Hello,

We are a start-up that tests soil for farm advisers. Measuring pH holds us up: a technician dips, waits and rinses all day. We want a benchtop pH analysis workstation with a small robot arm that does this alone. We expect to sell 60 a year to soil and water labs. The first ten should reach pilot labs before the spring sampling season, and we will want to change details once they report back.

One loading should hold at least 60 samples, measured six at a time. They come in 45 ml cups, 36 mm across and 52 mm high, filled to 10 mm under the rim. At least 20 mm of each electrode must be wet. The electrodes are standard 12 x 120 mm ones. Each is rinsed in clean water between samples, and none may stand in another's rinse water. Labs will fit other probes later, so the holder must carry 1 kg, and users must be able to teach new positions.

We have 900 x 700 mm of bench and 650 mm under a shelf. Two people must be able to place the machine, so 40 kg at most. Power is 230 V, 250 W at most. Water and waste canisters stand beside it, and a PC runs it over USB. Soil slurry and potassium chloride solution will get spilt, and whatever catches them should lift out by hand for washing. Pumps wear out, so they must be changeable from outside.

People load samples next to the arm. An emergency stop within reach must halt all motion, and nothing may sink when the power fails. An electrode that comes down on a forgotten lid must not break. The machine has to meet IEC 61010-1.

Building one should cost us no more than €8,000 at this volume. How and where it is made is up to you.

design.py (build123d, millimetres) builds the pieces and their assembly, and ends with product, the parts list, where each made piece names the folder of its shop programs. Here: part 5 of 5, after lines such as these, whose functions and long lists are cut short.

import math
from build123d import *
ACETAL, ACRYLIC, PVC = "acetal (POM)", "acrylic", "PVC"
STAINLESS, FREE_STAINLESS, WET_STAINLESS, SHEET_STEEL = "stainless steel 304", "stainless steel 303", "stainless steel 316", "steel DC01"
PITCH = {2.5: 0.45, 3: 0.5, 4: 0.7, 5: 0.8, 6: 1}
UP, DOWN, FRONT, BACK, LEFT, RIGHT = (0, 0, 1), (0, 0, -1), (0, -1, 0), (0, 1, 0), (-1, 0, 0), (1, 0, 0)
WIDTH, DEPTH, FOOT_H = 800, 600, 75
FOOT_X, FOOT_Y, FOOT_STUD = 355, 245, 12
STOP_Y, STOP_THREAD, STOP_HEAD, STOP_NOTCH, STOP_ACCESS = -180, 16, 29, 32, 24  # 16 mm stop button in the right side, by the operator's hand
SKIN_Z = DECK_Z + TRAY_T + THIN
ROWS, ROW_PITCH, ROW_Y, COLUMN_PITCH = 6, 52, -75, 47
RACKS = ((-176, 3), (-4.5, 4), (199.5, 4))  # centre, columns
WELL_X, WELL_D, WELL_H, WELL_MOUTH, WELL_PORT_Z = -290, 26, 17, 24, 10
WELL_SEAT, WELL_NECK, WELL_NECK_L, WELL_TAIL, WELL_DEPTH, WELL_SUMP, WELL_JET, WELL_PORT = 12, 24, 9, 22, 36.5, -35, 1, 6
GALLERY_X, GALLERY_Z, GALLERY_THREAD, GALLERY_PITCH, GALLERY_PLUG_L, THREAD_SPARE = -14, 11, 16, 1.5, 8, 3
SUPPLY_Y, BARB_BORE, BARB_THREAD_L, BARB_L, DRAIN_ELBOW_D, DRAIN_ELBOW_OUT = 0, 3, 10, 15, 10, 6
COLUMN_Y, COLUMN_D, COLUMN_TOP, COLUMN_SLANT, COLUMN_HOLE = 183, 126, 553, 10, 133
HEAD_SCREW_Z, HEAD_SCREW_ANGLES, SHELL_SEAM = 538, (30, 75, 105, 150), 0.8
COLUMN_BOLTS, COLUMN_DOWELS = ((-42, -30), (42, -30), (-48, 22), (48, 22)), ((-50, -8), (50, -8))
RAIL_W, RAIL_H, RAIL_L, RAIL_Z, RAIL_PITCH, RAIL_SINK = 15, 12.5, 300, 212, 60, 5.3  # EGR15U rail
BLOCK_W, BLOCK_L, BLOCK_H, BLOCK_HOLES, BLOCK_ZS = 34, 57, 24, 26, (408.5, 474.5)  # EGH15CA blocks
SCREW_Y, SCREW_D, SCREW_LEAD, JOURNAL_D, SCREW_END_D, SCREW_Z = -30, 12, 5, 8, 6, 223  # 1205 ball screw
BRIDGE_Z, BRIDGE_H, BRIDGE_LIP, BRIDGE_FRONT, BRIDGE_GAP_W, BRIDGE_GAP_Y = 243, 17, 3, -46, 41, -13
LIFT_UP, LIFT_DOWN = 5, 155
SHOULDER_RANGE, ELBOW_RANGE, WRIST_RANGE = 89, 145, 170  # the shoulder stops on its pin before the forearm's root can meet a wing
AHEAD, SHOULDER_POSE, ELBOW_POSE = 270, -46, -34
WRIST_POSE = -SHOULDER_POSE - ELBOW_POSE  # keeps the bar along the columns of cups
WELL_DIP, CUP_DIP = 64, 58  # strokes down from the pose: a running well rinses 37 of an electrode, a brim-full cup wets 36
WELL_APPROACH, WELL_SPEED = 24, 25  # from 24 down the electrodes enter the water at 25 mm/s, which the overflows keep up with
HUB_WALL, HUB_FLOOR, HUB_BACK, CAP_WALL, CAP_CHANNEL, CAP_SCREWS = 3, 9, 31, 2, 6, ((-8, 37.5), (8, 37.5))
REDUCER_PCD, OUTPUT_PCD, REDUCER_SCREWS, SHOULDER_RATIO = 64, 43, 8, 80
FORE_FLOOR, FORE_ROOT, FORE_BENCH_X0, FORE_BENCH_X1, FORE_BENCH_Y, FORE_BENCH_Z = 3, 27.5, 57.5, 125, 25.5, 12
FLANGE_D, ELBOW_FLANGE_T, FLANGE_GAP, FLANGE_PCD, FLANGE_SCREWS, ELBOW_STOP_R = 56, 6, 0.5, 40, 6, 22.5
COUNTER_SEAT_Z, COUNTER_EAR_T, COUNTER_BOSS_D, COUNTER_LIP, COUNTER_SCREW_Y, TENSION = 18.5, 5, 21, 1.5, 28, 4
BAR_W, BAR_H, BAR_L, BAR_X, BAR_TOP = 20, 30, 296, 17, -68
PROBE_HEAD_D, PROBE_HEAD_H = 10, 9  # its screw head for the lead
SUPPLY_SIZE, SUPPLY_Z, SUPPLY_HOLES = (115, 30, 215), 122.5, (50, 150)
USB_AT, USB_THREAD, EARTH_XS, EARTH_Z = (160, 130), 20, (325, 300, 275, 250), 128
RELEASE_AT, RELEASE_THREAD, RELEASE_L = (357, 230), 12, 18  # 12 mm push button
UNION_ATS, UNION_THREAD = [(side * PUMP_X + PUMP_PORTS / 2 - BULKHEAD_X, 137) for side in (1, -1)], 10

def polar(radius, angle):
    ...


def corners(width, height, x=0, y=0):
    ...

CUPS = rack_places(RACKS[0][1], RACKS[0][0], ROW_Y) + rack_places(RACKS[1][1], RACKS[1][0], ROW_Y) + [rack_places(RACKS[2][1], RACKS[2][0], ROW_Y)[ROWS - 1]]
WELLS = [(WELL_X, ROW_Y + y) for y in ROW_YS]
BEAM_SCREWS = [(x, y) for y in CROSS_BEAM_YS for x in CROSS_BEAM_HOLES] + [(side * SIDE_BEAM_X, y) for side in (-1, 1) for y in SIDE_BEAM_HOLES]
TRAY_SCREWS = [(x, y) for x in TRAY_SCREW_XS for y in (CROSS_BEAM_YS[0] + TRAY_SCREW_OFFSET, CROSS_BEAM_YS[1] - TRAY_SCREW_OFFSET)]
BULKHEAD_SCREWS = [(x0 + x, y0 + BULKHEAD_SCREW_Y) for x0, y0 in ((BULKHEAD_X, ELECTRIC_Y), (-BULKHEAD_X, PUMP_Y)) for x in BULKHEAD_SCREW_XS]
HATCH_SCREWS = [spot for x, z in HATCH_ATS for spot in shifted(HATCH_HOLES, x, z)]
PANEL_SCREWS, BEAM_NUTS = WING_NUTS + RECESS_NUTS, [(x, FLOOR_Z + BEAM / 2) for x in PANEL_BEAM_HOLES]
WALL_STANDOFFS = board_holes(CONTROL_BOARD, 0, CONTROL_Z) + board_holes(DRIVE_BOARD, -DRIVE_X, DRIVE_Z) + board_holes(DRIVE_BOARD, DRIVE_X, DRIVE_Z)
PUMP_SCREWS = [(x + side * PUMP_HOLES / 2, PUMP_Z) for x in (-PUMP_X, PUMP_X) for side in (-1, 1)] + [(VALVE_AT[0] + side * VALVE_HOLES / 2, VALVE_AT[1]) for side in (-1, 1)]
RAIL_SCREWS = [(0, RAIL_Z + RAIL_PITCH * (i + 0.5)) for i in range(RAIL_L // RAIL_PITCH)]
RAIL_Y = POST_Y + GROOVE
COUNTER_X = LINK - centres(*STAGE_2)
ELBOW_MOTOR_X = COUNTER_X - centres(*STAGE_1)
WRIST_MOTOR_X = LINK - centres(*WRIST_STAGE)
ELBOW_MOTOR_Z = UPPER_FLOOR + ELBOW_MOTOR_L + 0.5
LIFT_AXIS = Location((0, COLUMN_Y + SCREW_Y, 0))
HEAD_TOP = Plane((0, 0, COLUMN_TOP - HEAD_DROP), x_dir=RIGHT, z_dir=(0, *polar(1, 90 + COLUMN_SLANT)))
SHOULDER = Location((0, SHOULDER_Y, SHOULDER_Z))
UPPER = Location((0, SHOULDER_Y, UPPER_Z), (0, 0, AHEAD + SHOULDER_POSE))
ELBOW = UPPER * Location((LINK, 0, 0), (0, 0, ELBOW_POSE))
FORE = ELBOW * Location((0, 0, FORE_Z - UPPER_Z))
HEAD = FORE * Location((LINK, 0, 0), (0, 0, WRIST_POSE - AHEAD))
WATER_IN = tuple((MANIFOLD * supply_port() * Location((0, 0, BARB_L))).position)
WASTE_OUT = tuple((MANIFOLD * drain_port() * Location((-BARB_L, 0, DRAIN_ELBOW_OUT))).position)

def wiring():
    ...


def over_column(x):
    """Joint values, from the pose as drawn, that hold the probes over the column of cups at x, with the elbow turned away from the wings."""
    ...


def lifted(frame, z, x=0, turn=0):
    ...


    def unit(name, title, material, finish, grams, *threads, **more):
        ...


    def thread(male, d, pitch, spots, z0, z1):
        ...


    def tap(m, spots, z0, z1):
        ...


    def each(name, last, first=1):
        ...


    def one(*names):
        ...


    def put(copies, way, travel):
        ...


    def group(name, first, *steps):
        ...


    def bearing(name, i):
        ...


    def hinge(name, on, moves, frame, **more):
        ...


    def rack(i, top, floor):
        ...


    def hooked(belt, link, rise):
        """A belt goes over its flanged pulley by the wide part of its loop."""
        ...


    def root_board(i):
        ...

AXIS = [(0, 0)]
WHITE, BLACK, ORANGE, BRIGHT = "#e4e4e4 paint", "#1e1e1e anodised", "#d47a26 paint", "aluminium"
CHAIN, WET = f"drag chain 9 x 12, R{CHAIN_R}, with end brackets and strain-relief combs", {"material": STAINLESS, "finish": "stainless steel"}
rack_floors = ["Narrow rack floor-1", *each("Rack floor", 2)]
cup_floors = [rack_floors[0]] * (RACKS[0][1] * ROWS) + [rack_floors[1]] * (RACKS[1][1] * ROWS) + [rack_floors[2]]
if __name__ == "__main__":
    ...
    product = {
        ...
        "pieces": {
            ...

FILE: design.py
            **unit("Rail block", "profile rail block EGH15CA, size 15", "steel", "blackened steel", 150,
                   [{"male": False, "d": 4, "pitch": PITCH[4], "from": [x, -BLOCK_H, z], "to": [x, 6 - BLOCK_H, z]} for x, z in corners(BLOCK_HOLES, BLOCK_HOLES)]),
            **unit("Coupling", "disc coupling 19 x 25 with clamp hubs, bores 5 and 6", "aluminium", BRIGHT, 15),
            **unit("Buffer", "rubber buffer 15 x 10, 70 Shore A, with M4 stud", "rubber", "black rubber", 4, thread(True, 4, PITCH[4], AXIS, 0, -8)),
            **unit("Right drag chain", CHAIN, "PA6", "black plastic", 10, flexible=True), **unit("Left drag chain", CHAIN + ", left-hand", "PA6", "black plastic", 10, flexible=True),
            **unit("Elbow motor pulley", "GT2 pulley 15 teeth, flanged, D-bore 5", "aluminium", BRIGHT, 2), **unit("Large counter pulley", "GT2 pulley 60 teeth, D-bore 6", "aluminium", BRIGHT, 24),
            **unit("Small counter pulley", "GT3 pulley 15 teeth, flanged, D-bore 6", "aluminium", BRIGHT, 5), **unit("Elbow pulley", "GT3 pulley 54 teeth, finished to order: bore 25 H7, keyway 3 JS9, spigot 42", "aluminium", BRIGHT, 42),
            **unit("Wrist motor pulley", "GT2 pulley 14 teeth, flanged, D-bore 5", "aluminium", BRIGHT, 1.2), **unit("Wrist pulley", "GT2 pulley 80 teeth, finished to order: bore 20 H7, keyway 3 JS9, spigot 42", "aluminium", BRIGHT, 37),
            **unit("First elbow belt", "toothed belt GT2 176 x 6", "rubber", "black rubber", 1.5), **unit("Second elbow belt", "toothed belt GT3 213 x 9", "rubber", "black rubber", 4.8),
            **unit("Wrist belt", "toothed belt GT2 218 x 6", "rubber", "black rubber", 1.8), **unit("V-ring", "V-ring seal V-22A", "rubber NBR", "black rubber", 1.7),
            **unit("Cable bush", "push-in rubber grommet for a 20 mm hole", "rubber EPDM", "black rubber", 1.2), **unit("Shaft liner", "flanged plastic bush 14 x 16 x 9", ACETAL, "white plastic", 0.8),
            **unit("Edge strip", "push-on edge protector for 2 mm sheet, cut to length", "rubber EPDM", "black rubber", 6),
            **unit("Lead grommet", "push-in rubber grommet for a 12 mm hole", "rubber EPDM", "black rubber", 1), **unit("Cable clip", "self-adhesive cable clip for 4 mm", "PA6", "white plastic", 0.2),

            **unit("Lift limit sensor", "flat inductive proximity switch 8 x 8, range 2, NPN normally closed, 5 to 24 V", "PBT-GF30", "black plastic", 4),
            **unit("Crash switch", "sealed sub-miniature lever switch IP67, one NO contact 30 V 0.1 A, with leads", "PBT-GF30", "black plastic", 0.8),
            **unit("Shoulder output ring", "magnet ring 8 x 22 x 3.5 on a push-on plastic hub", "PA6", "dark grey plastic", 4),
            **unit("Encoder read head", "read head of an absolute magnetic ring encoder, 17 bit, SSI, 5 V", "PBT-GF30", "black plastic", 2),
            **unit("Encoder ring", "magnetic nonius ring 42 x 56 x 4 of an absolute encoder", "stainless steel 430", "blackened steel", 26),
            **unit("Leak sensor", "self-adhesive optical leak sensor 5 V with plug-in lead", PVC, "black plastic", 4), **unit("Air temperature sensor", "room air temperature sensor 5 V", "ABS", "black plastic", 6),
            **unit("pH electrode", "combination pH electrode 12 x 120, epoxy body, with 10k thermistor and slim screw head", "epoxy", "#d8d8d8 plastic", 22, thread(True, PROBE_HEAD_D, 1, AXIS, PROBE_HEAD_H, 0)),
            **unit("Electrode cap", "screw plug of the electrode's lead: micro-coax and thermistor pair", "ABS", "#262626 plastic", 4, thread(False, PROBE_HEAD_D, 1, AXIS, 0, PROBE_HEAD_H + 1)),
            **unit("Power supply", "enclosed power supply 100 to 240 V, 24 V 10.4 A 250 W", "aluminium", BRIGHT, 720, tap(4, corners(*SUPPLY_HOLES), 0, 5)),
            **unit("Mains inlet", "IEC C14 inlet 250 V 4 A with fuse, double-pole switch and filter", "PA6", "black plastic", 75),
            **unit("Inlet boot", "flame-retardant insulating boot for the back of a C14 inlet module", "rubber EPDM", "black rubber", 12),
            **unit("Pan thumb screw", "knurled thumb screw M4 x 10, high head", STAINLESS, "stainless steel", 9, thread(True, 4, PITCH[4], AXIS, 0, -10)),
            **unit("Stop button", "latching emergency stop button 16 mm, two NC contacts 24 V 2 A", "PA6", "#c0281e plastic", 18, thread(True, STOP_THREAD, 1, AXIS, 0, -10)),
            **unit("Stop button nut", "locking ring M16 x 1", "PA6", "black plastic", 0.7, thread(False, STOP_THREAD, 1, AXIS, 0, 5)),
            **unit("Limit release button", "momentary push button 12 mm, one NO contact 24 V 0.1 A", "PA6", "black plastic", 5, thread(True, RELEASE_THREAD, 0.75, AXIS, 0, -10)),
            **unit("Limit release nut", "panel nut M12 x 0.75", "PA6", "black plastic", 0.4, thread(False, RELEASE_THREAD, 0.75, AXIS, 0, 3)),
            **unit("USB socket", "panel USB-B socket M20 with lead", "PA6", "black plastic", 12, thread(True, USB_THREAD, 1, AXIS, 0, -22)),
            **unit("USB socket nut", "panel nut M20 x 1", "PA6", "black plastic", 2, thread(False, USB_THREAD, 1, AXIS, 0, 5)),
            **unit("Fan", "axial fan 60 x 15, 24 V 1.5 W", "PBT-GF30", "black plastic", 40),
            **unit("LED bar", "LED light bar 24 V 2 W", "aluminium", "white plastic", 15), **unit("Earth lug", "ring terminal M4", "copper", "tin", 0.5),
            **unit("Peristaltic pump", "flanged peristaltic pump 24 V 6 W, 150 ml/min", "PA6", "dark grey plastic", 190),
            **unit("Drain pump", "flanged peristaltic pump 24 V 6 W, 250 ml/min", "PA6", "dark grey plastic", 190),
            **unit("Water valve", "flanged solenoid valve 24 V 3 W, normally closed", "PP", "black plastic", 85),
            **unit("Hose union", "bulkhead hose union M10 x 1", "PP", "white plastic", 3, thread(True, UNION_THREAD, 1, AXIS, 0, -10)),
            **unit("Union nut", "panel nut M10 x 1", "PP", "white plastic", 0.5, thread(False, UNION_THREAD, 1, AXIS, 0, 4)),
            **unit("Hose barb", "hose barb M6", "PP", "white plastic", 0.8, thread(True, 6, PITCH[6], AXIS, 0, -BARB_THREAD_L)),
            **unit("Drain elbow", "swivel elbow hose barb M6", "PP", "white plastic", 1, thread(True, 6, PITCH[6], AXIS, 0, -BARB_THREAD_L)),
            **unit("Gallery plug", "socket plug M16 x 1.5", "PP", "white plastic", 1.3, thread(True, GALLERY_THREAD, GALLERY_PITCH, AXIS, 0, -GALLERY_PLUG_L)),
            **unit("Rinse elbow", "swivel push-in elbow M6, 6 mm tube", "PBT-GF30", "black plastic", 3, [{"male": True, "d": WELL_PORT, "pitch": PITCH[WELL_PORT], "from": [0, 0, 0], "to": [-3.5, 0, 0]}]),
            **unit("Riser tube", "stainless tube 6 x 0.75, cut to length", "stainless steel 316", "stainless steel", 2),
            **unit("Levelling foot", "levelling foot 72 x 75 with thumb wheel and M12 stud", "PA6-GF30", "#2c2c2c plastic", 330, thread(True, FOOT_STUD, 1.75, AXIS, FOOT_H, FOOT_H + 20)),
            **unit("Sample cup", "sample cup 45 ml, 36 x 52", "PS", "clear", 6),
        },
        "bodies": {
            "frame": ["Chassis-1"],
            "lift rotor": [*one("Ball screw", "Lift locknut", "Coupling", "Lift rotor", "Top bearing inner ring"), *each("Thrust bearing inner ring", 2)],
            "carriage": [*one("Shoulder housing", "Carriage plate", "Ball nut", "Shoulder motor", "Shoulder encoder", "Flexspline", "Shoulder stop pin", "Lift flag", "Shoulder cap"), *each("Rail block", 2),
                         *each("Block screw", 8), *each("Carriage bolt", 4), *each("Ball nut screw", 4), *each("Shoulder motor screw", 4), *each("Reducer screw", REDUCER_SCREWS), *each("Shoulder cap screw", 2),
                         *each("Carriage dowel", 2), *each("Flag screw", 2), "Chain screw-1", "Chain screw-3"],
            "shoulder rotor": one("Shoulder rotor", "Shoulder encoder ring", "Wave generator"),
            "upper link": [*one("Upper link", "Circular spline", "Cable sleeve", "Shoulder output ring", "Root cover", "Upper lid", "Elbow motor", "Elbow motor plate", "First elbow belt", "Second elbow belt", "Countershaft housing",
                                "Counter spacer", "Elbow spacer", "Elbow retainer", "Encoder read head"), "Drive board-3", *each("Board screw", 16, 13), *each("Output screw", REDUCER_SCREWS),
                           *each("Root standoff", 4), *each("Cover screw", 3), *each("Lid screw", 2), *each("Elbow motor screw", 4), *each("Elbow plate screw", 4), *each("Countershaft screw", 2),
                           *each("Counter bearing outer ring", 2), *each("Elbow bearing outer ring", 2), *each("Elbow retainer screw", 3), *each("Read head screw", 2), *each("Cable clip", 2)],
            "elbow rotor": one("Elbow rotor", "Elbow motor pulley"),
            "countershaft": [*one("Countershaft", "Counter inner spacer", "Small counter pulley", "Large counter pulley"), *each("Counter bearing inner ring", 2)],
            "forearm": [*one("Forearm", "Elbow shaft", "Elbow stop pin", "Key", "Elbow pulley", "Encoder ring", "Elbow locknut", "Shaft liner", "Elbow collar", "Cable bush", "Forearm lid", "Wrist motor", "Wrist motor plate", "Wrist belt",
                             "Wrist housing", "Elbow inner spacer", "pH board"), "Root cover-2", "Drive board-4", "Encoder read head-2", *each("Cable clip", 4, 3), *each("Board screw", 24, 17), *each("Elbow bearing inner ring", 2),
                        *each("Flange screw", FLANGE_SCREWS), *each("Root standoff", 8, 5), *each("Cover screw", 6, 4), *each("Lid screw", 4, 3), *each("Wrist motor screw", 2), *each("Wrist plate screw", 2),
                        *each("Wrist housing screw", 4), *each("Wrist bearing outer ring", 2), *each("Read head screw", 4, 3)],
            "wrist rotor": one("Wrist rotor", "Wrist motor pulley"),
            "head": [*one("Wrist shaft", "V-ring", "Lead grommet", "Wrist stop pin", "Wrist pulley", "Wrist locknut", "Probe bar"), "Key-2", "Encoder ring-2", *each("Wrist bearing inner ring", 2), *each("Stem", 2),
                     *each("Stem screw", 2), *each("pH electrode", ROWS), *each("Electrode cap", ROWS), *each("Electrode set screw", ROWS), *each("Trip collar", 2), *each("Crash switch", 2)],
        },
        "joins": [
            # The shell is TIG welded from inside, dressed, then powder coated
            *[[name, "Deck-1", "weld"] for name in one("Front plate", "Recess panel", "Left wing", "Right wing")], *[[name, "Recess panel-1", "weld"] for name in one("Left wing", "Right wing")],
            *[[nut, sheet, "press"] for nut, sheet in zip(each("Clinch nut", 6), one("Left wing", "Left wing", "Right wing", "Right wing", "Recess panel", "Recess panel"))],
            ["Light strip-1", "Right wing-1", "glue"], ["LED bar-1", "Right wing-1", "glue"], ["Earth stud-5", "Right wing-1", "press"], ["Edge strip-1", "Electric bulkhead-1", "clamp"],
            *[[name, "Rear panel-1", "press"] for name in each("Earth stud", 4) + each("Clinch nut", 16, 7)], *[[name, "Column foot-1", "press"] for name in each("Column dowel", 4, 3)],
            *[[name, "Cross beam-3", "crimp"] for name in each("Rivet nut", len(BEAM_NUTS))],
            *[[name, "Chassis-1", "press"] for name in each("Column dowel", 2) + each("Column nut", 4)], *[[name, "Electric bulkhead-1", "press"] for name in each("Wall standoff", len(WALL_STANDOFFS))],
            *[[name, "Pump bulkhead-1", "press"] for name in each("Pump nut", len(PUMP_SCREWS)) + each("Pan peg", 2)],
            *[[name, f"Root cover-{i // 4 + 1}", "press"] for i, name in enumerate(each("Root standoff", 8))],
            *[[name, ["Narrow rack top-1", *each("Rack top", 2)][i // 4], "press"] for i, name in enumerate(each("Rack stud", 12))],
            *[[name, "Basin-1", "rests"] for name in rack_floors], *[[name, floor, "rests"] for name, floor in zip(each("Sample cup", len(CUPS)), cup_floors)],
            # The plugs, barbs and elbows are screwed in with sealant, and the arm's and column's screws and locknuts with thread lock; only their threads are listed
            ["Tray skin-1", "Tray-1", "glue"], ["Tray-1", "Deck-1", "rests"], ["Basin-1", "Chassis-1", "rests"], ["Leak sensor-1", "Well pan-1", "glue"], ["Leak sensor-2", "Pump pan-1", "glue"], ["Inlet boot-1", "Mains inlet-1", "press"],
            *[[f"Well O-ring-{i}", other, "press"] for i in range(1, ROWS + 1) for other in (f"Rinse well-{i}", "Manifold-1")],
            *[[f"Riser tube-{i}", f"Rinse elbow-{i}", "press"] for i in range(1, ROWS + 1)],  # the elbow's collet and seal grip the tube
            ["Column cap-1", "Column head-1", "glue"], ["Top bearing inner ring-1", "Ball screw-1", "press"],
            ["Coupling-1", "Ball screw-1", "clamp"], ["Coupling-1", "Lift rotor-1", "clamp"], ["Wave generator-1", "Shoulder rotor-1", "glue"],
            *[[name, "Shoulder housing-1", "press"] for name in ["Shoulder stop pin-1", *each("Carriage dowel", 2)]],
            ["Shoulder output ring-1", "Cable sleeve-1", "press"], ["Cable sleeve-1", "Upper link-1", "press"], *[[name, "Upper link-1", "glue"] for name in each("Cable clip", 2)],
            *[[name, "Forearm-1", "glue"] for name in each("Cable clip", 4, 3)], *[[name, "Column post-1", "glue"] for name in each("Cable clip", 11, 5)],
            ["Encoder ring-1", "Elbow pulley-1", "glue"], ["Encoder ring-2", "Wrist pulley-1", "glue"], ["Shaft liner-1", "Elbow shaft-1", "press"],
            # The shafts' flats carry the torque; retaining compound keeps the pulleys on
            ["Elbow motor pulley-1", "Elbow rotor-1", "glue"], ["Wrist motor pulley-1", "Wrist rotor-1", "glue"], ["Small counter pulley-1", "Countershaft-1", "glue"], ["Large counter pulley-1", "Countershaft-1", "glue"],
            *[[f"{name} bearing {ring} ring-{i}", other, "press"] for i in (1, 2) for name, ring, other in (
                ("Thrust", "inner", "Ball screw-1"), ("Counter", "inner", "Countershaft-1"), ("Counter", "outer", "Countershaft housing-1"), ("Elbow", "inner", "Elbow shaft-1"),
                ("Wrist", "inner", "Wrist shaft-1"))],
            ["Elbow collar-1", "Forearm-1", "rests"], ["Lead grommet-1", "Wrist shaft-1", "press"], ["Cable bush-1", "Forearm-1", "press"],
            ["Elbow stop pin-1", "Elbow shaft-1", "press"], ["Wrist stop pin-1", "Wrist shaft-1", "press"], ["V-ring-1", "Wrist shaft-1", "press"],
            *[[name, "Probe bar-1", "glue"] for name in each("Crash switch", 2)], *[[f"Trip collar-{i}", f"Electrode cap-{i + 2}", "press"] for i in (1, 2)],
        ],
        "joints": [
            # The ranges are the arm's own. Over this deck the lower limit cuts the drives 5 above the floors of the wells and 7 above those of the cups, and the controller keeps head and forearm off wells and wings
            {"name": "lift", "type": "slide", "on": "frame", "moves": "carriage", "at": [0, COLUMN_Y + RAIL_Y - RAIL_H / 2, sum(BLOCK_ZS) / 2], "axis": list(UP), "range": [-LIFT_DOWN, LIFT_UP]},
            hinge("shoulder", "carriage", "upper link", SHOULDER, range=[-SHOULDER_RANGE - SHOULDER_POSE, SHOULDER_RANGE - SHOULDER_POSE]),
            hinge("elbow", "upper link", "forearm", ELBOW, range=[-ELBOW_RANGE - ELBOW_POSE, ELBOW_RANGE - ELBOW_POSE]),
            hinge("wrist", "forearm", "head", HEAD, range=[-WRIST_RANGE - WRIST_POSE, WRIST_RANGE - WRIST_POSE]),
            hinge("lift rotor", "frame", "lift rotor", lifted(LIFT_AXIS, BRIDGE_Z)),
            hinge("shoulder rotor", "carriage", "shoulder rotor", lifted(SHOULDER, HUB_FLOOR)),
            hinge("countershaft", "upper link", "countershaft", lifted(UPPER, COUNTER_SEAT_Z, COUNTER_X)),
            hinge("elbow rotor", "upper link", "elbow rotor", lifted(UPPER, ELBOW_MOTOR_Z, ELBOW_MOTOR_X)),
            hinge("wrist rotor", "forearm", "wrist rotor", lifted(FORE, FORE_BENCH_Z, WRIST_MOTOR_X)),
        ],
        "couples": [
            {"follows": "lift rotor", "drive": "lift", "ratio": -360 / SCREW_LEAD, "between": one("Ball screw", "Ball nut"), "unit": True},
            {"follows": "shoulder rotor", "drive": "shoulder", "ratio": SHOULDER_RATIO + 1, "between": one("Wave generator", "Circular spline"), "unit": True},
            {"follows": "countershaft", "drive": "elbow", "between": one("Small counter pulley", "Elbow pulley"), "belt": "Second elbow belt-1"},
            {"follows": "elbow rotor", "drive": "countershaft", "between": one("Elbow motor pulley", "Large counter pulley"), "belt": "First elbow belt-1"},
            {"follows": "wrist rotor", "drive": "wrist", "between": one("Wrist motor pulley", "Wrist pulley"), "belt": "Wrist belt-1"},
        ],
        "drives": [
            # Peaks: lift 0.5 N m on a lead of 5, shoulder 0.13 N m x 81, elbow 0.2 N m x 14.4, wrist 0.11 N m x 5.7, each less its losses
            {"joint": "lift", "by": one("Lift motor", "Lift rotor"), "rated": 150, "peak": 400, "speed": 80, "brake": True},
            {"joint": "shoulder", "by": one("Shoulder motor", "Shoulder rotor"), "rated": 4, "peak": 6, "speed": 60},
            {"joint": "elbow", "by": one("Elbow motor", "Elbow rotor"), "rated": 2, "peak": 2.5, "speed": 90},
            {"joint": "wrist", "by": one("Wrist motor", "Wrist rotor"), "rated": 0.5, "peak": 0.59, "speed": 90},
        ],
        "tools": [{"on": "Probe bar-1", "at": list((HEAD * Location((BAR_X, 0, BAR_TOP - BAR_H))).position), "payload_kg": 1}],
        "slings": [[name, "frame", "carriage"] for name in one("Right drag chain", "Left drag chain")],  # each chain rolls on its loop as the carriage moves
        # Rails:
        #   mains 100 to 240 V, 4 A: fused, switched inlet to the power supply; earth to rear panel, chassis, welded shell and supply
        #   24 V, 10.4 A from the supply: controller board (fuse 8 A), and from it (fuse 1 A) fan, LED bar and the coils of the two stop relays, each through its own contact of the stop button
        #   24 V switched, 6 A behind both force-guided stop relays and a soft start: base bus and arm bus (fuses 3 A), pumps, valve and brake (fuse 2 A); a stop drops them all, and the brake closes
        #   5 V, 0.5 A from a regulator on each board: logic, encoders and sensors
        #   5 V isolated, 0.08 A from a converter and regulator on the pH board: the electrodes' buffers and converters
        #   on each drive board a fixed resistor caps the motor's current, which firmware cannot raise; its value is to be set by force tests
        # Loads and inputs:
        #   lift motor, encoder and home sensor: Drive board-1; brake and lower limit: controller; all through the column's window
        #   the lower limit, or a break in its lead, drops stop relays and brake without the firmware; only the release button bridges it
        #   shoulder motor and dual absolute encoder: Drive board-2, by the left drag chain
        #   elbow motor and absolute joint encoder: Drive board-3, on the arm bus (24 V and RS-485) by the right drag chain and the shoulder's sleeve
        #   wrist motor and absolute joint encoder: Drive board-4, on the arm bus through the elbow shaft
        #   the two crash switches, in series: Drive board-4, through the wrist shaft; polled every 5 ms, and an open loop or a missed answer stops the lift
        #   six electrodes, and the thermistors of the middle two: pH board, by micro-coaxial leads through the wrist shaft
        #   pumps, valve, fan, LED bar, two leak sensors, air temperature sensor, stop button, release button and USB socket: controller, each by its own lead
        # A lead of several cores is one cable, and its plug is left off; those that bend or twist are loose high-flex cores in a braided sleeve
        "cables": wiring(),
        "order": [
            # Leads come crimped and tested; they are threaded as each link goes on, and their contacts then snap into the keyed housings. A belt comes in on its small pulley, and is tensioned by the slots
            {"put": ["Chassis-1"]}, put(each("Column nut", 4), DOWN, 10), put(each("Column dowel", 2), UP, 20), put(each("Cross beam", 3) + each("Side beam", 2), UP, 40), put(each("Beam screw", len(BEAM_SCREWS)), UP, 45),
            put(each("Rivet nut", len(BEAM_NUTS)), BACK, 15), put(each("Levelling foot", 4), DOWN, 25), put(each("Foot nut", 4), UP, 40),
            put("Stop button-1", RIGHT, 35), put("Stop button nut-1", LEFT, 35), put("Air temperature sensor-1", UP, 40), put(each("Air sensor screw", 2), UP, 45),
            group("manifold", "Manifold-1", put("Gallery plug-1", FRONT, 12), put("Gallery plug-2", BACK, 12), put("Hose barb-1", LEFT, 15), put("Drain elbow-1", FRONT, 15)),
            put("Well pan-1", UP, 40), put("Leak sensor-1", UP, 40), put("@manifold", UP, 40), put(each("Manifold screw", 2), UP, 45),
            put("Earth washer-1", UP, 40), put("Earth lug-1", UP, 40), put("Earth screw-1", UP, 40),
            group("electrics", "Electric bulkhead-1", put(each("Wall standoff", len(WALL_STANDOFFS)), FRONT, 10), put("Power supply-1", FRONT, 10), put(each("Supply screw", 4), BACK, 30),
                  put(["Controller board-1", *each("Drive board", 2)], BACK, 30), put(each("Board screw", 12), BACK, 30), put("Edge strip-1", UP, 10)),
            group("pump wall", "Pump bulkhead-1", put(each("Pump nut", len(PUMP_SCREWS)) + each("Pan peg", 2), FRONT, 12)),
            put("@electrics", UP, 45), put("@pump wall", UP, 45), put(each("Bulkhead screw", len(BULKHEAD_SCREWS)), UP, 255),
            group("pump pan", "Pump pan-1", put("Leak sensor-2", UP, 12)),
            group("shell", "Deck-1", put("Front plate-1", FRONT, 10), put("Recess panel-1", UP, 20), put(one("Left wing", "Right wing"), UP, 190), {"put": each("Clinch nut", 6), "path": [[0, -6, 0], [0, 0, -20], [0, 30, 0]]},
                  put("Earth stud-5", BACK, 12), *[{"put": [name], "path": [[0, -12, 0], [0, 0, -20], [0, 30, 0]]} for name in ("Earth washer-6", "Earth lug-6", "Earth nut-5")],
                  put("Light strip-1", FRONT, 10), put("LED bar-1", BACK, 190)),
            put("@shell", UP, 260), put(each("Tray screw", len(TRAY_SCREWS)), UP, 50), put("Basin-1", UP, 55),
            *[group(f"well {i}", f"Rinse well-{i}", put(f"Well O-ring-{i}", DOWN, 25), put(f"Rinse elbow-{i}", RIGHT, 6), put(f"Riser tube-{i}", DOWN, 10)) for i in range(1, ROWS + 1)],
            group("tray", "Tray-1", put("Tray skin-1", UP, 10)), put("@tray", UP, 50), *[put(f"@well {i}", UP, 45) for i in range(1, ROWS + 1)],

            group("guide", "Carriage plate-1", put(each("Rail block", 2), BACK, 10), put(each("Block screw", 8), FRONT, 16), put("Lift flag-1", RIGHT, 20), put(each("Flag screw", 2), RIGHT, 25)),
            group("carriage", "Shoulder housing-1", put("Shoulder stop pin-1", DOWN, 26), put(each("Carriage dowel", 2), BACK, 12),
                  put(one("Shoulder motor", "Shoulder rotor", "Shoulder encoder", "Shoulder encoder ring"), UP, 55), put(each("Shoulder motor screw", 4), DOWN, 25),
                  put(one("Flexspline", "Circular spline", "Wave generator"), DOWN, 20), put(each("Reducer screw", REDUCER_SCREWS), DOWN, 28), put(one("Ball screw", "Ball nut"), DOWN, 110),
                  put(each("Ball nut screw", 4), DOWN, 20), put("@guide", BACK, 10), put(each("Carriage bolt", 4), BACK, 45)),
            group("bridge", "Bearing bridge-1", put(bearing("Thrust bearing", 1), UP, 20), put(bearing("Thrust bearing", 2), UP, 10), put("Lift retainer-1", UP, 10), put(each("Lift retainer screw", 4), UP, 10)),
            group("lift drive", "Motor bracket-1", put(one("Lift motor", "Lift rotor", "Lift brake"), DOWN, 30), put(each("Lift motor screw", 4), UP, 30), put("Buffer-1", UP, 25)),
            group("top", "Top plate-1", put("Buffer-2", DOWN, 10)), group("column foot", "Column foot-1", put(each("Column dowel", 4, 3), UP, 12)),
            group("column", "Column post-1", put("Lift rail-1", FRONT, 10), put(each("Rail screw", len(RAIL_SCREWS)), FRONT, 25), put(each("Lift limit sensor", 2), FRONT, 15), put(each("Limit sensor screw", 4), FRONT, 20),
                  put("@bridge", FRONT, 20), put(each("Bracket bolt", 2), BACK, 40), put("@carriage", UP, 300), put("Lift locknut-1", DOWN, 160), put("@top", UP, 25), put(each("Post bolt", 6, 5), UP, 25),
                  put(bearing("Top bearing", 1), UP, 12),  # pressed on by its inner ring, while the ball screw's lower end is still free to stand on the anvil
                  put("Coupling-1", DOWN, 150), put("@lift drive", DOWN, 135), put(each("Bracket bolt", 4, 3), BACK, 40), put("@column foot", DOWN, 10), put(each("Post bolt", 4), DOWN, 25),
                  put("Front strip-1", UP, 335), put(each("Strip screw", 4), FRONT, 15), put("Right drag chain-1", RIGHT, 35), put("Left drag chain-1", LEFT, 35),
                  put(each("Chain screw", 2), RIGHT, 35), put(each("Chain screw", 4, 3), LEFT, 35), put(each("Cable clip", 6, 5), LEFT, 35), put(each("Cable clip", 11, 7), RIGHT, 35),
                  put("Column head-1", UP, 40), put(each("Head bolt", 2), UP, 45), put("Column cap-1", HEAD_TOP.z_dir, 20)),
            put("@column", UP, 285), {"put": each("Column bolt", len(COLUMN_BOLTS)), "path": [[0, 0, 50], [0, 160, 0]]},

            # The countershaft's collar lies on the anvil while its bearings are pressed on by their inner rings; the set is then pressed into the housing by the outer rings and their spacer
            group("counter spindle", "Countershaft-1", put(bearing("Counter bearing", 2), DOWN, 20), put("Counter inner spacer-1", DOWN, 15), put("Counter spacer-1", DOWN, 15), put(bearing("Counter bearing", 1), DOWN, 10)),
            group("countershaft", "Countershaft housing-1", put("@counter spindle", UP, 20), put("Small counter pulley-1", UP, 25), hooked("Second elbow belt-1", AHEAD + SHOULDER_POSE, 25), put("Large counter pulley-1", UP, 15)),
            group("elbow motor", one("Elbow motor", "Elbow rotor"), put("Elbow motor plate-1", UP, 18), put(each("Elbow motor screw", 4), UP, 18), put("Elbow motor pulley-1", UP, 15),
                  hooked("First elbow belt-1", AHEAD + SHOULDER_POSE, 10)),
            group("elbow shaft", "Elbow shaft-1", put("Elbow stop pin-1", DOWN, 12)),
            group("upper link", "Upper link-1", put("Cable sleeve-1", UP, 20), put(bearing("Elbow bearing", 1), UP, 52), put(one("Elbow spacer", "Elbow inner spacer"), UP, 45), put(bearing("Elbow bearing", 2), UP, 40),
                  put("Elbow retainer-1", UP, 32), put(each("Elbow retainer screw", 3), UP, 38), put("@elbow shaft", DOWN, 45),
                  {"put": ["Key-1"], "path": [[*polar(2.5, AHEAD + SHOULDER_POSE + ELBOW_POSE), 0], [0, 0, 30]]}, put("@countershaft", UP, 48), put("Elbow pulley-1", UP, 32),
                  put("Elbow locknut-1", UP, 22), put("Encoder ring-1", UP, 20), put("Shaft liner-1", UP, 22), put(each("Countershaft screw", 2), UP, 42),
                  put("@elbow motor", UP, 50), put(each("Elbow plate screw", 4), UP, 26),
                  put("Encoder read head-1", UP, 25), put(each("Read head screw", 2), UP, 25),
                  *[{"put": [f"Cable clip-{i}"], "path": [[*polar(-side, AHEAD + SHOULDER_POSE + 90), 0], [0, 0, 15]]} for i, side in enumerate((-1, 1), 1)]),
            put("@upper link", DOWN, 66), put(each("Output screw", REDUCER_SCREWS), DOWN, 45), put("Shoulder output ring-1", UP, 20),
            root_board(1), put("@root cover 1", DOWN, 30), put(each("Cover screw", 3), DOWN, 10),

            group("wrist housing", "Wrist housing-1", put(bearing("Wrist bearing", 1), UP, 22), put(bearing("Wrist bearing", 2), UP, 10)),
            group("wrist shaft", "Wrist shaft-1", put("Wrist stop pin-1", UP, 45), put("V-ring-1", UP, 45), put("Lead grommet-1", DOWN, 12)),

            group("wrist motor", one("Wrist motor", "Wrist rotor"), put("Wrist motor plate-1", DOWN, 12), put(each("Wrist motor screw", 2), DOWN, 15), put("Wrist motor pulley-1", DOWN, 10),
                  hooked("Wrist belt-1", AHEAD + SHOULDER_POSE + ELBOW_POSE, -10)),
            group("forearm", "Forearm-1", put("Cable bush-1", DOWN, 35), put("@wrist housing", DOWN, 10), put(each("Wrist housing screw", 4), UP, 45), put("@wrist shaft", DOWN, 45), {"put": ["Key-2"], "path": [[2.5, 0, 0], [0, 0, 35]]},
                  put("Encoder read head-2", UP, 30), put(each("Read head screw", 4, 3), UP, 34), put("@wrist motor", UP, 34), put("Wrist pulley-1", UP, 36),
                  put("Wrist locknut-1", UP, 26), put("Encoder ring-2", UP, 26), put(each("Wrist plate screw", 2), UP, 32),
                  *[{"put": [f"Cable clip-{i}"], "path": [[*polar(-side, AHEAD + SHOULDER_POSE + ELBOW_POSE + 90), 0], [0, 0, 18]]} for i, side in enumerate((-1, 1), 3)],
                  {"put": ["pH board-1"], "path": [[*polar(-3, AHEAD + SHOULDER_POSE + ELBOW_POSE), 1], [0, 0, 30]]}, put(each("Board screw", 24, 21), UP, 30), put("Elbow collar-1", UP, 10)),
            put("@forearm", DOWN, 15), put(each("Flange screw", FLANGE_SCREWS), DOWN, 40), root_board(2), put("@root cover 2", DOWN, 30), put(each("Cover screw", 6, 4), DOWN, 10),
            *[group(f"plug {i}", f"Electrode cap-{i + 2}", put(f"Trip collar-{i}", DOWN, 6)) for i in (1, 2)],
            group("bar", "Probe bar-1", put(each("Crash switch", 2), UP, 12), put(each("Stem", 2), UP, 10), put(each("pH electrode", ROWS), DOWN, 42),
                  put(each("Electrode cap", 2) + each("Electrode cap", ROWS, 5), UP, 45), put("@plug 1", UP, 45), put("@plug 2", UP, 45), put(each("Electrode set screw", ROWS), LEFT, 22)),
            put("@bar", DOWN, 12), put(each("Stem screw", 2), DOWN, 60),
            # The covers close over the finished wiring
            {"put": ["Forearm lid-1"], "path": [[0, 0, 3], [*polar(2, AHEAD + SHOULDER_POSE + ELBOW_POSE), 0], [0, 0, 60]]}, put("Upper lid-1", UP, 65), put(each("Lid screw", 4), DOWN, 50),
            put("Shoulder cap-1", FRONT, 110), put(each("Shoulder cap screw", 2), UP, 20),
            *[{"put": [f"{name} column shell-1"], "path": [[0, 0, 222], [side * 32, 0, 0], [0, 0, 270]]} for name, side in (("Left", -1), ("Right", 1))],
            *[put(f"Shell screw-{i}", (*polar(1, angle), 0), 10) for i, angle in enumerate(HEAD_SCREW_ANGLES, 1)],

            group("rear panel", "Rear panel-1", put(each("Earth stud", 4), BACK, 12), put(each("Clinch nut", 16, 7), FRONT, 12), put(each("Earth washer", 5, 2), FRONT, 12),
                  put(each("Earth lug", 5, 2), FRONT, 12), put(each("Earth nut", 4), FRONT, 12), put(one("Fan", "Mains inlet"), FRONT, 12),
                  put(each("Fan screw", 4) + each("Inlet screw", 2), BACK, 30), put(each("Fan nut", 4) + each("Inlet nut", 2), FRONT, 45), put("Inlet boot-1", FRONT, 45),
                  put(["USB socket-1", "Limit release button-1", *each("Hose union", 2)], BACK, 50),
                  put(["USB socket nut-1", "Limit release nut-1", *each("Union nut", 2)], FRONT, 50)),
            put("@rear panel", BACK, 50), put(each("Panel screw", len(PANEL_SCREWS)) + each("Lower panel screw", len(BEAM_NUTS)), BACK, 15),
            put("@pump pan", BACK, 120), put(each("Pan thumb screw", 2), BACK, 15),
            # The wear parts go in as they are changed, through their hatch
            {"put": ["Water valve-1"], "path": [[0, 40, 0], [0, 0, 20], [0, 85, 0]]}, put(one("Peristaltic pump", "Drain pump"), BACK, 185), put(each("Pump screw", len(PUMP_SCREWS)), BACK, 140),
            put(each("Service cover", 2), BACK, 20), put(each("Service cover screw", len(HATCH_SCREWS)), BACK, 15),
            rack(1, "Narrow rack top-1", "Narrow rack floor-1"), rack(2, "Rack top-1", "Rack floor-1"), rack(3, "Rack top-2", "Rack floor-2"),
            *[put(f"@rack {i}", UP, 45) for i in (1, 2, 3)], put(each("Sample cup", len(CUPS)), UP, 55),
        ],
        "show": [
            {"move": over_column(WELL_X), "seconds": 0.4}, {"move": {"lift": -WELL_APPROACH}, "seconds": 0.5},
            {"move": {"lift": -WELL_DIP}, "seconds": (WELL_DIP - WELL_APPROACH) / WELL_SPEED, "steady": True}, {"move": {"lift": 0}, "seconds": 1},
            {"move": over_column(RACKS[0][0]), "seconds": 1.1}, {"move": {"lift": -CUP_DIP}, "seconds": 0.9}, {"move": {"lift": 0}, "seconds": 0.9},
            {"move": over_column(CUPS[-1][0]), "seconds": 3}, {"move": {"lift": -CUP_DIP}, "seconds": 0.9}, {"move": {"lift": 0}, "seconds": 0.9},
            {"move": {"shoulder": 0, "elbow": 0, "wrist": 0}, "seconds": 2.6},
        ],
        "spec": {"size": [WIDTH, None, 564], "grams": 35000, "volts": 230, "watts": 250,
                 "flows": [{"of": "water", "bar": 0.5, "in": [WATER_IN[0] + 2, *WATER_IN[1:]], "out": [*WELLS[0], SKIN_Z + WELL_PORT_Z], "bore": 0.8},
                           {"of": "water", "bar": 0, "in": [*WELLS[-1], SKIN_Z], "out": [WASTE_OUT[0] + 2, *WASTE_OUT[1:]], "bore": 2.5}]},
    }
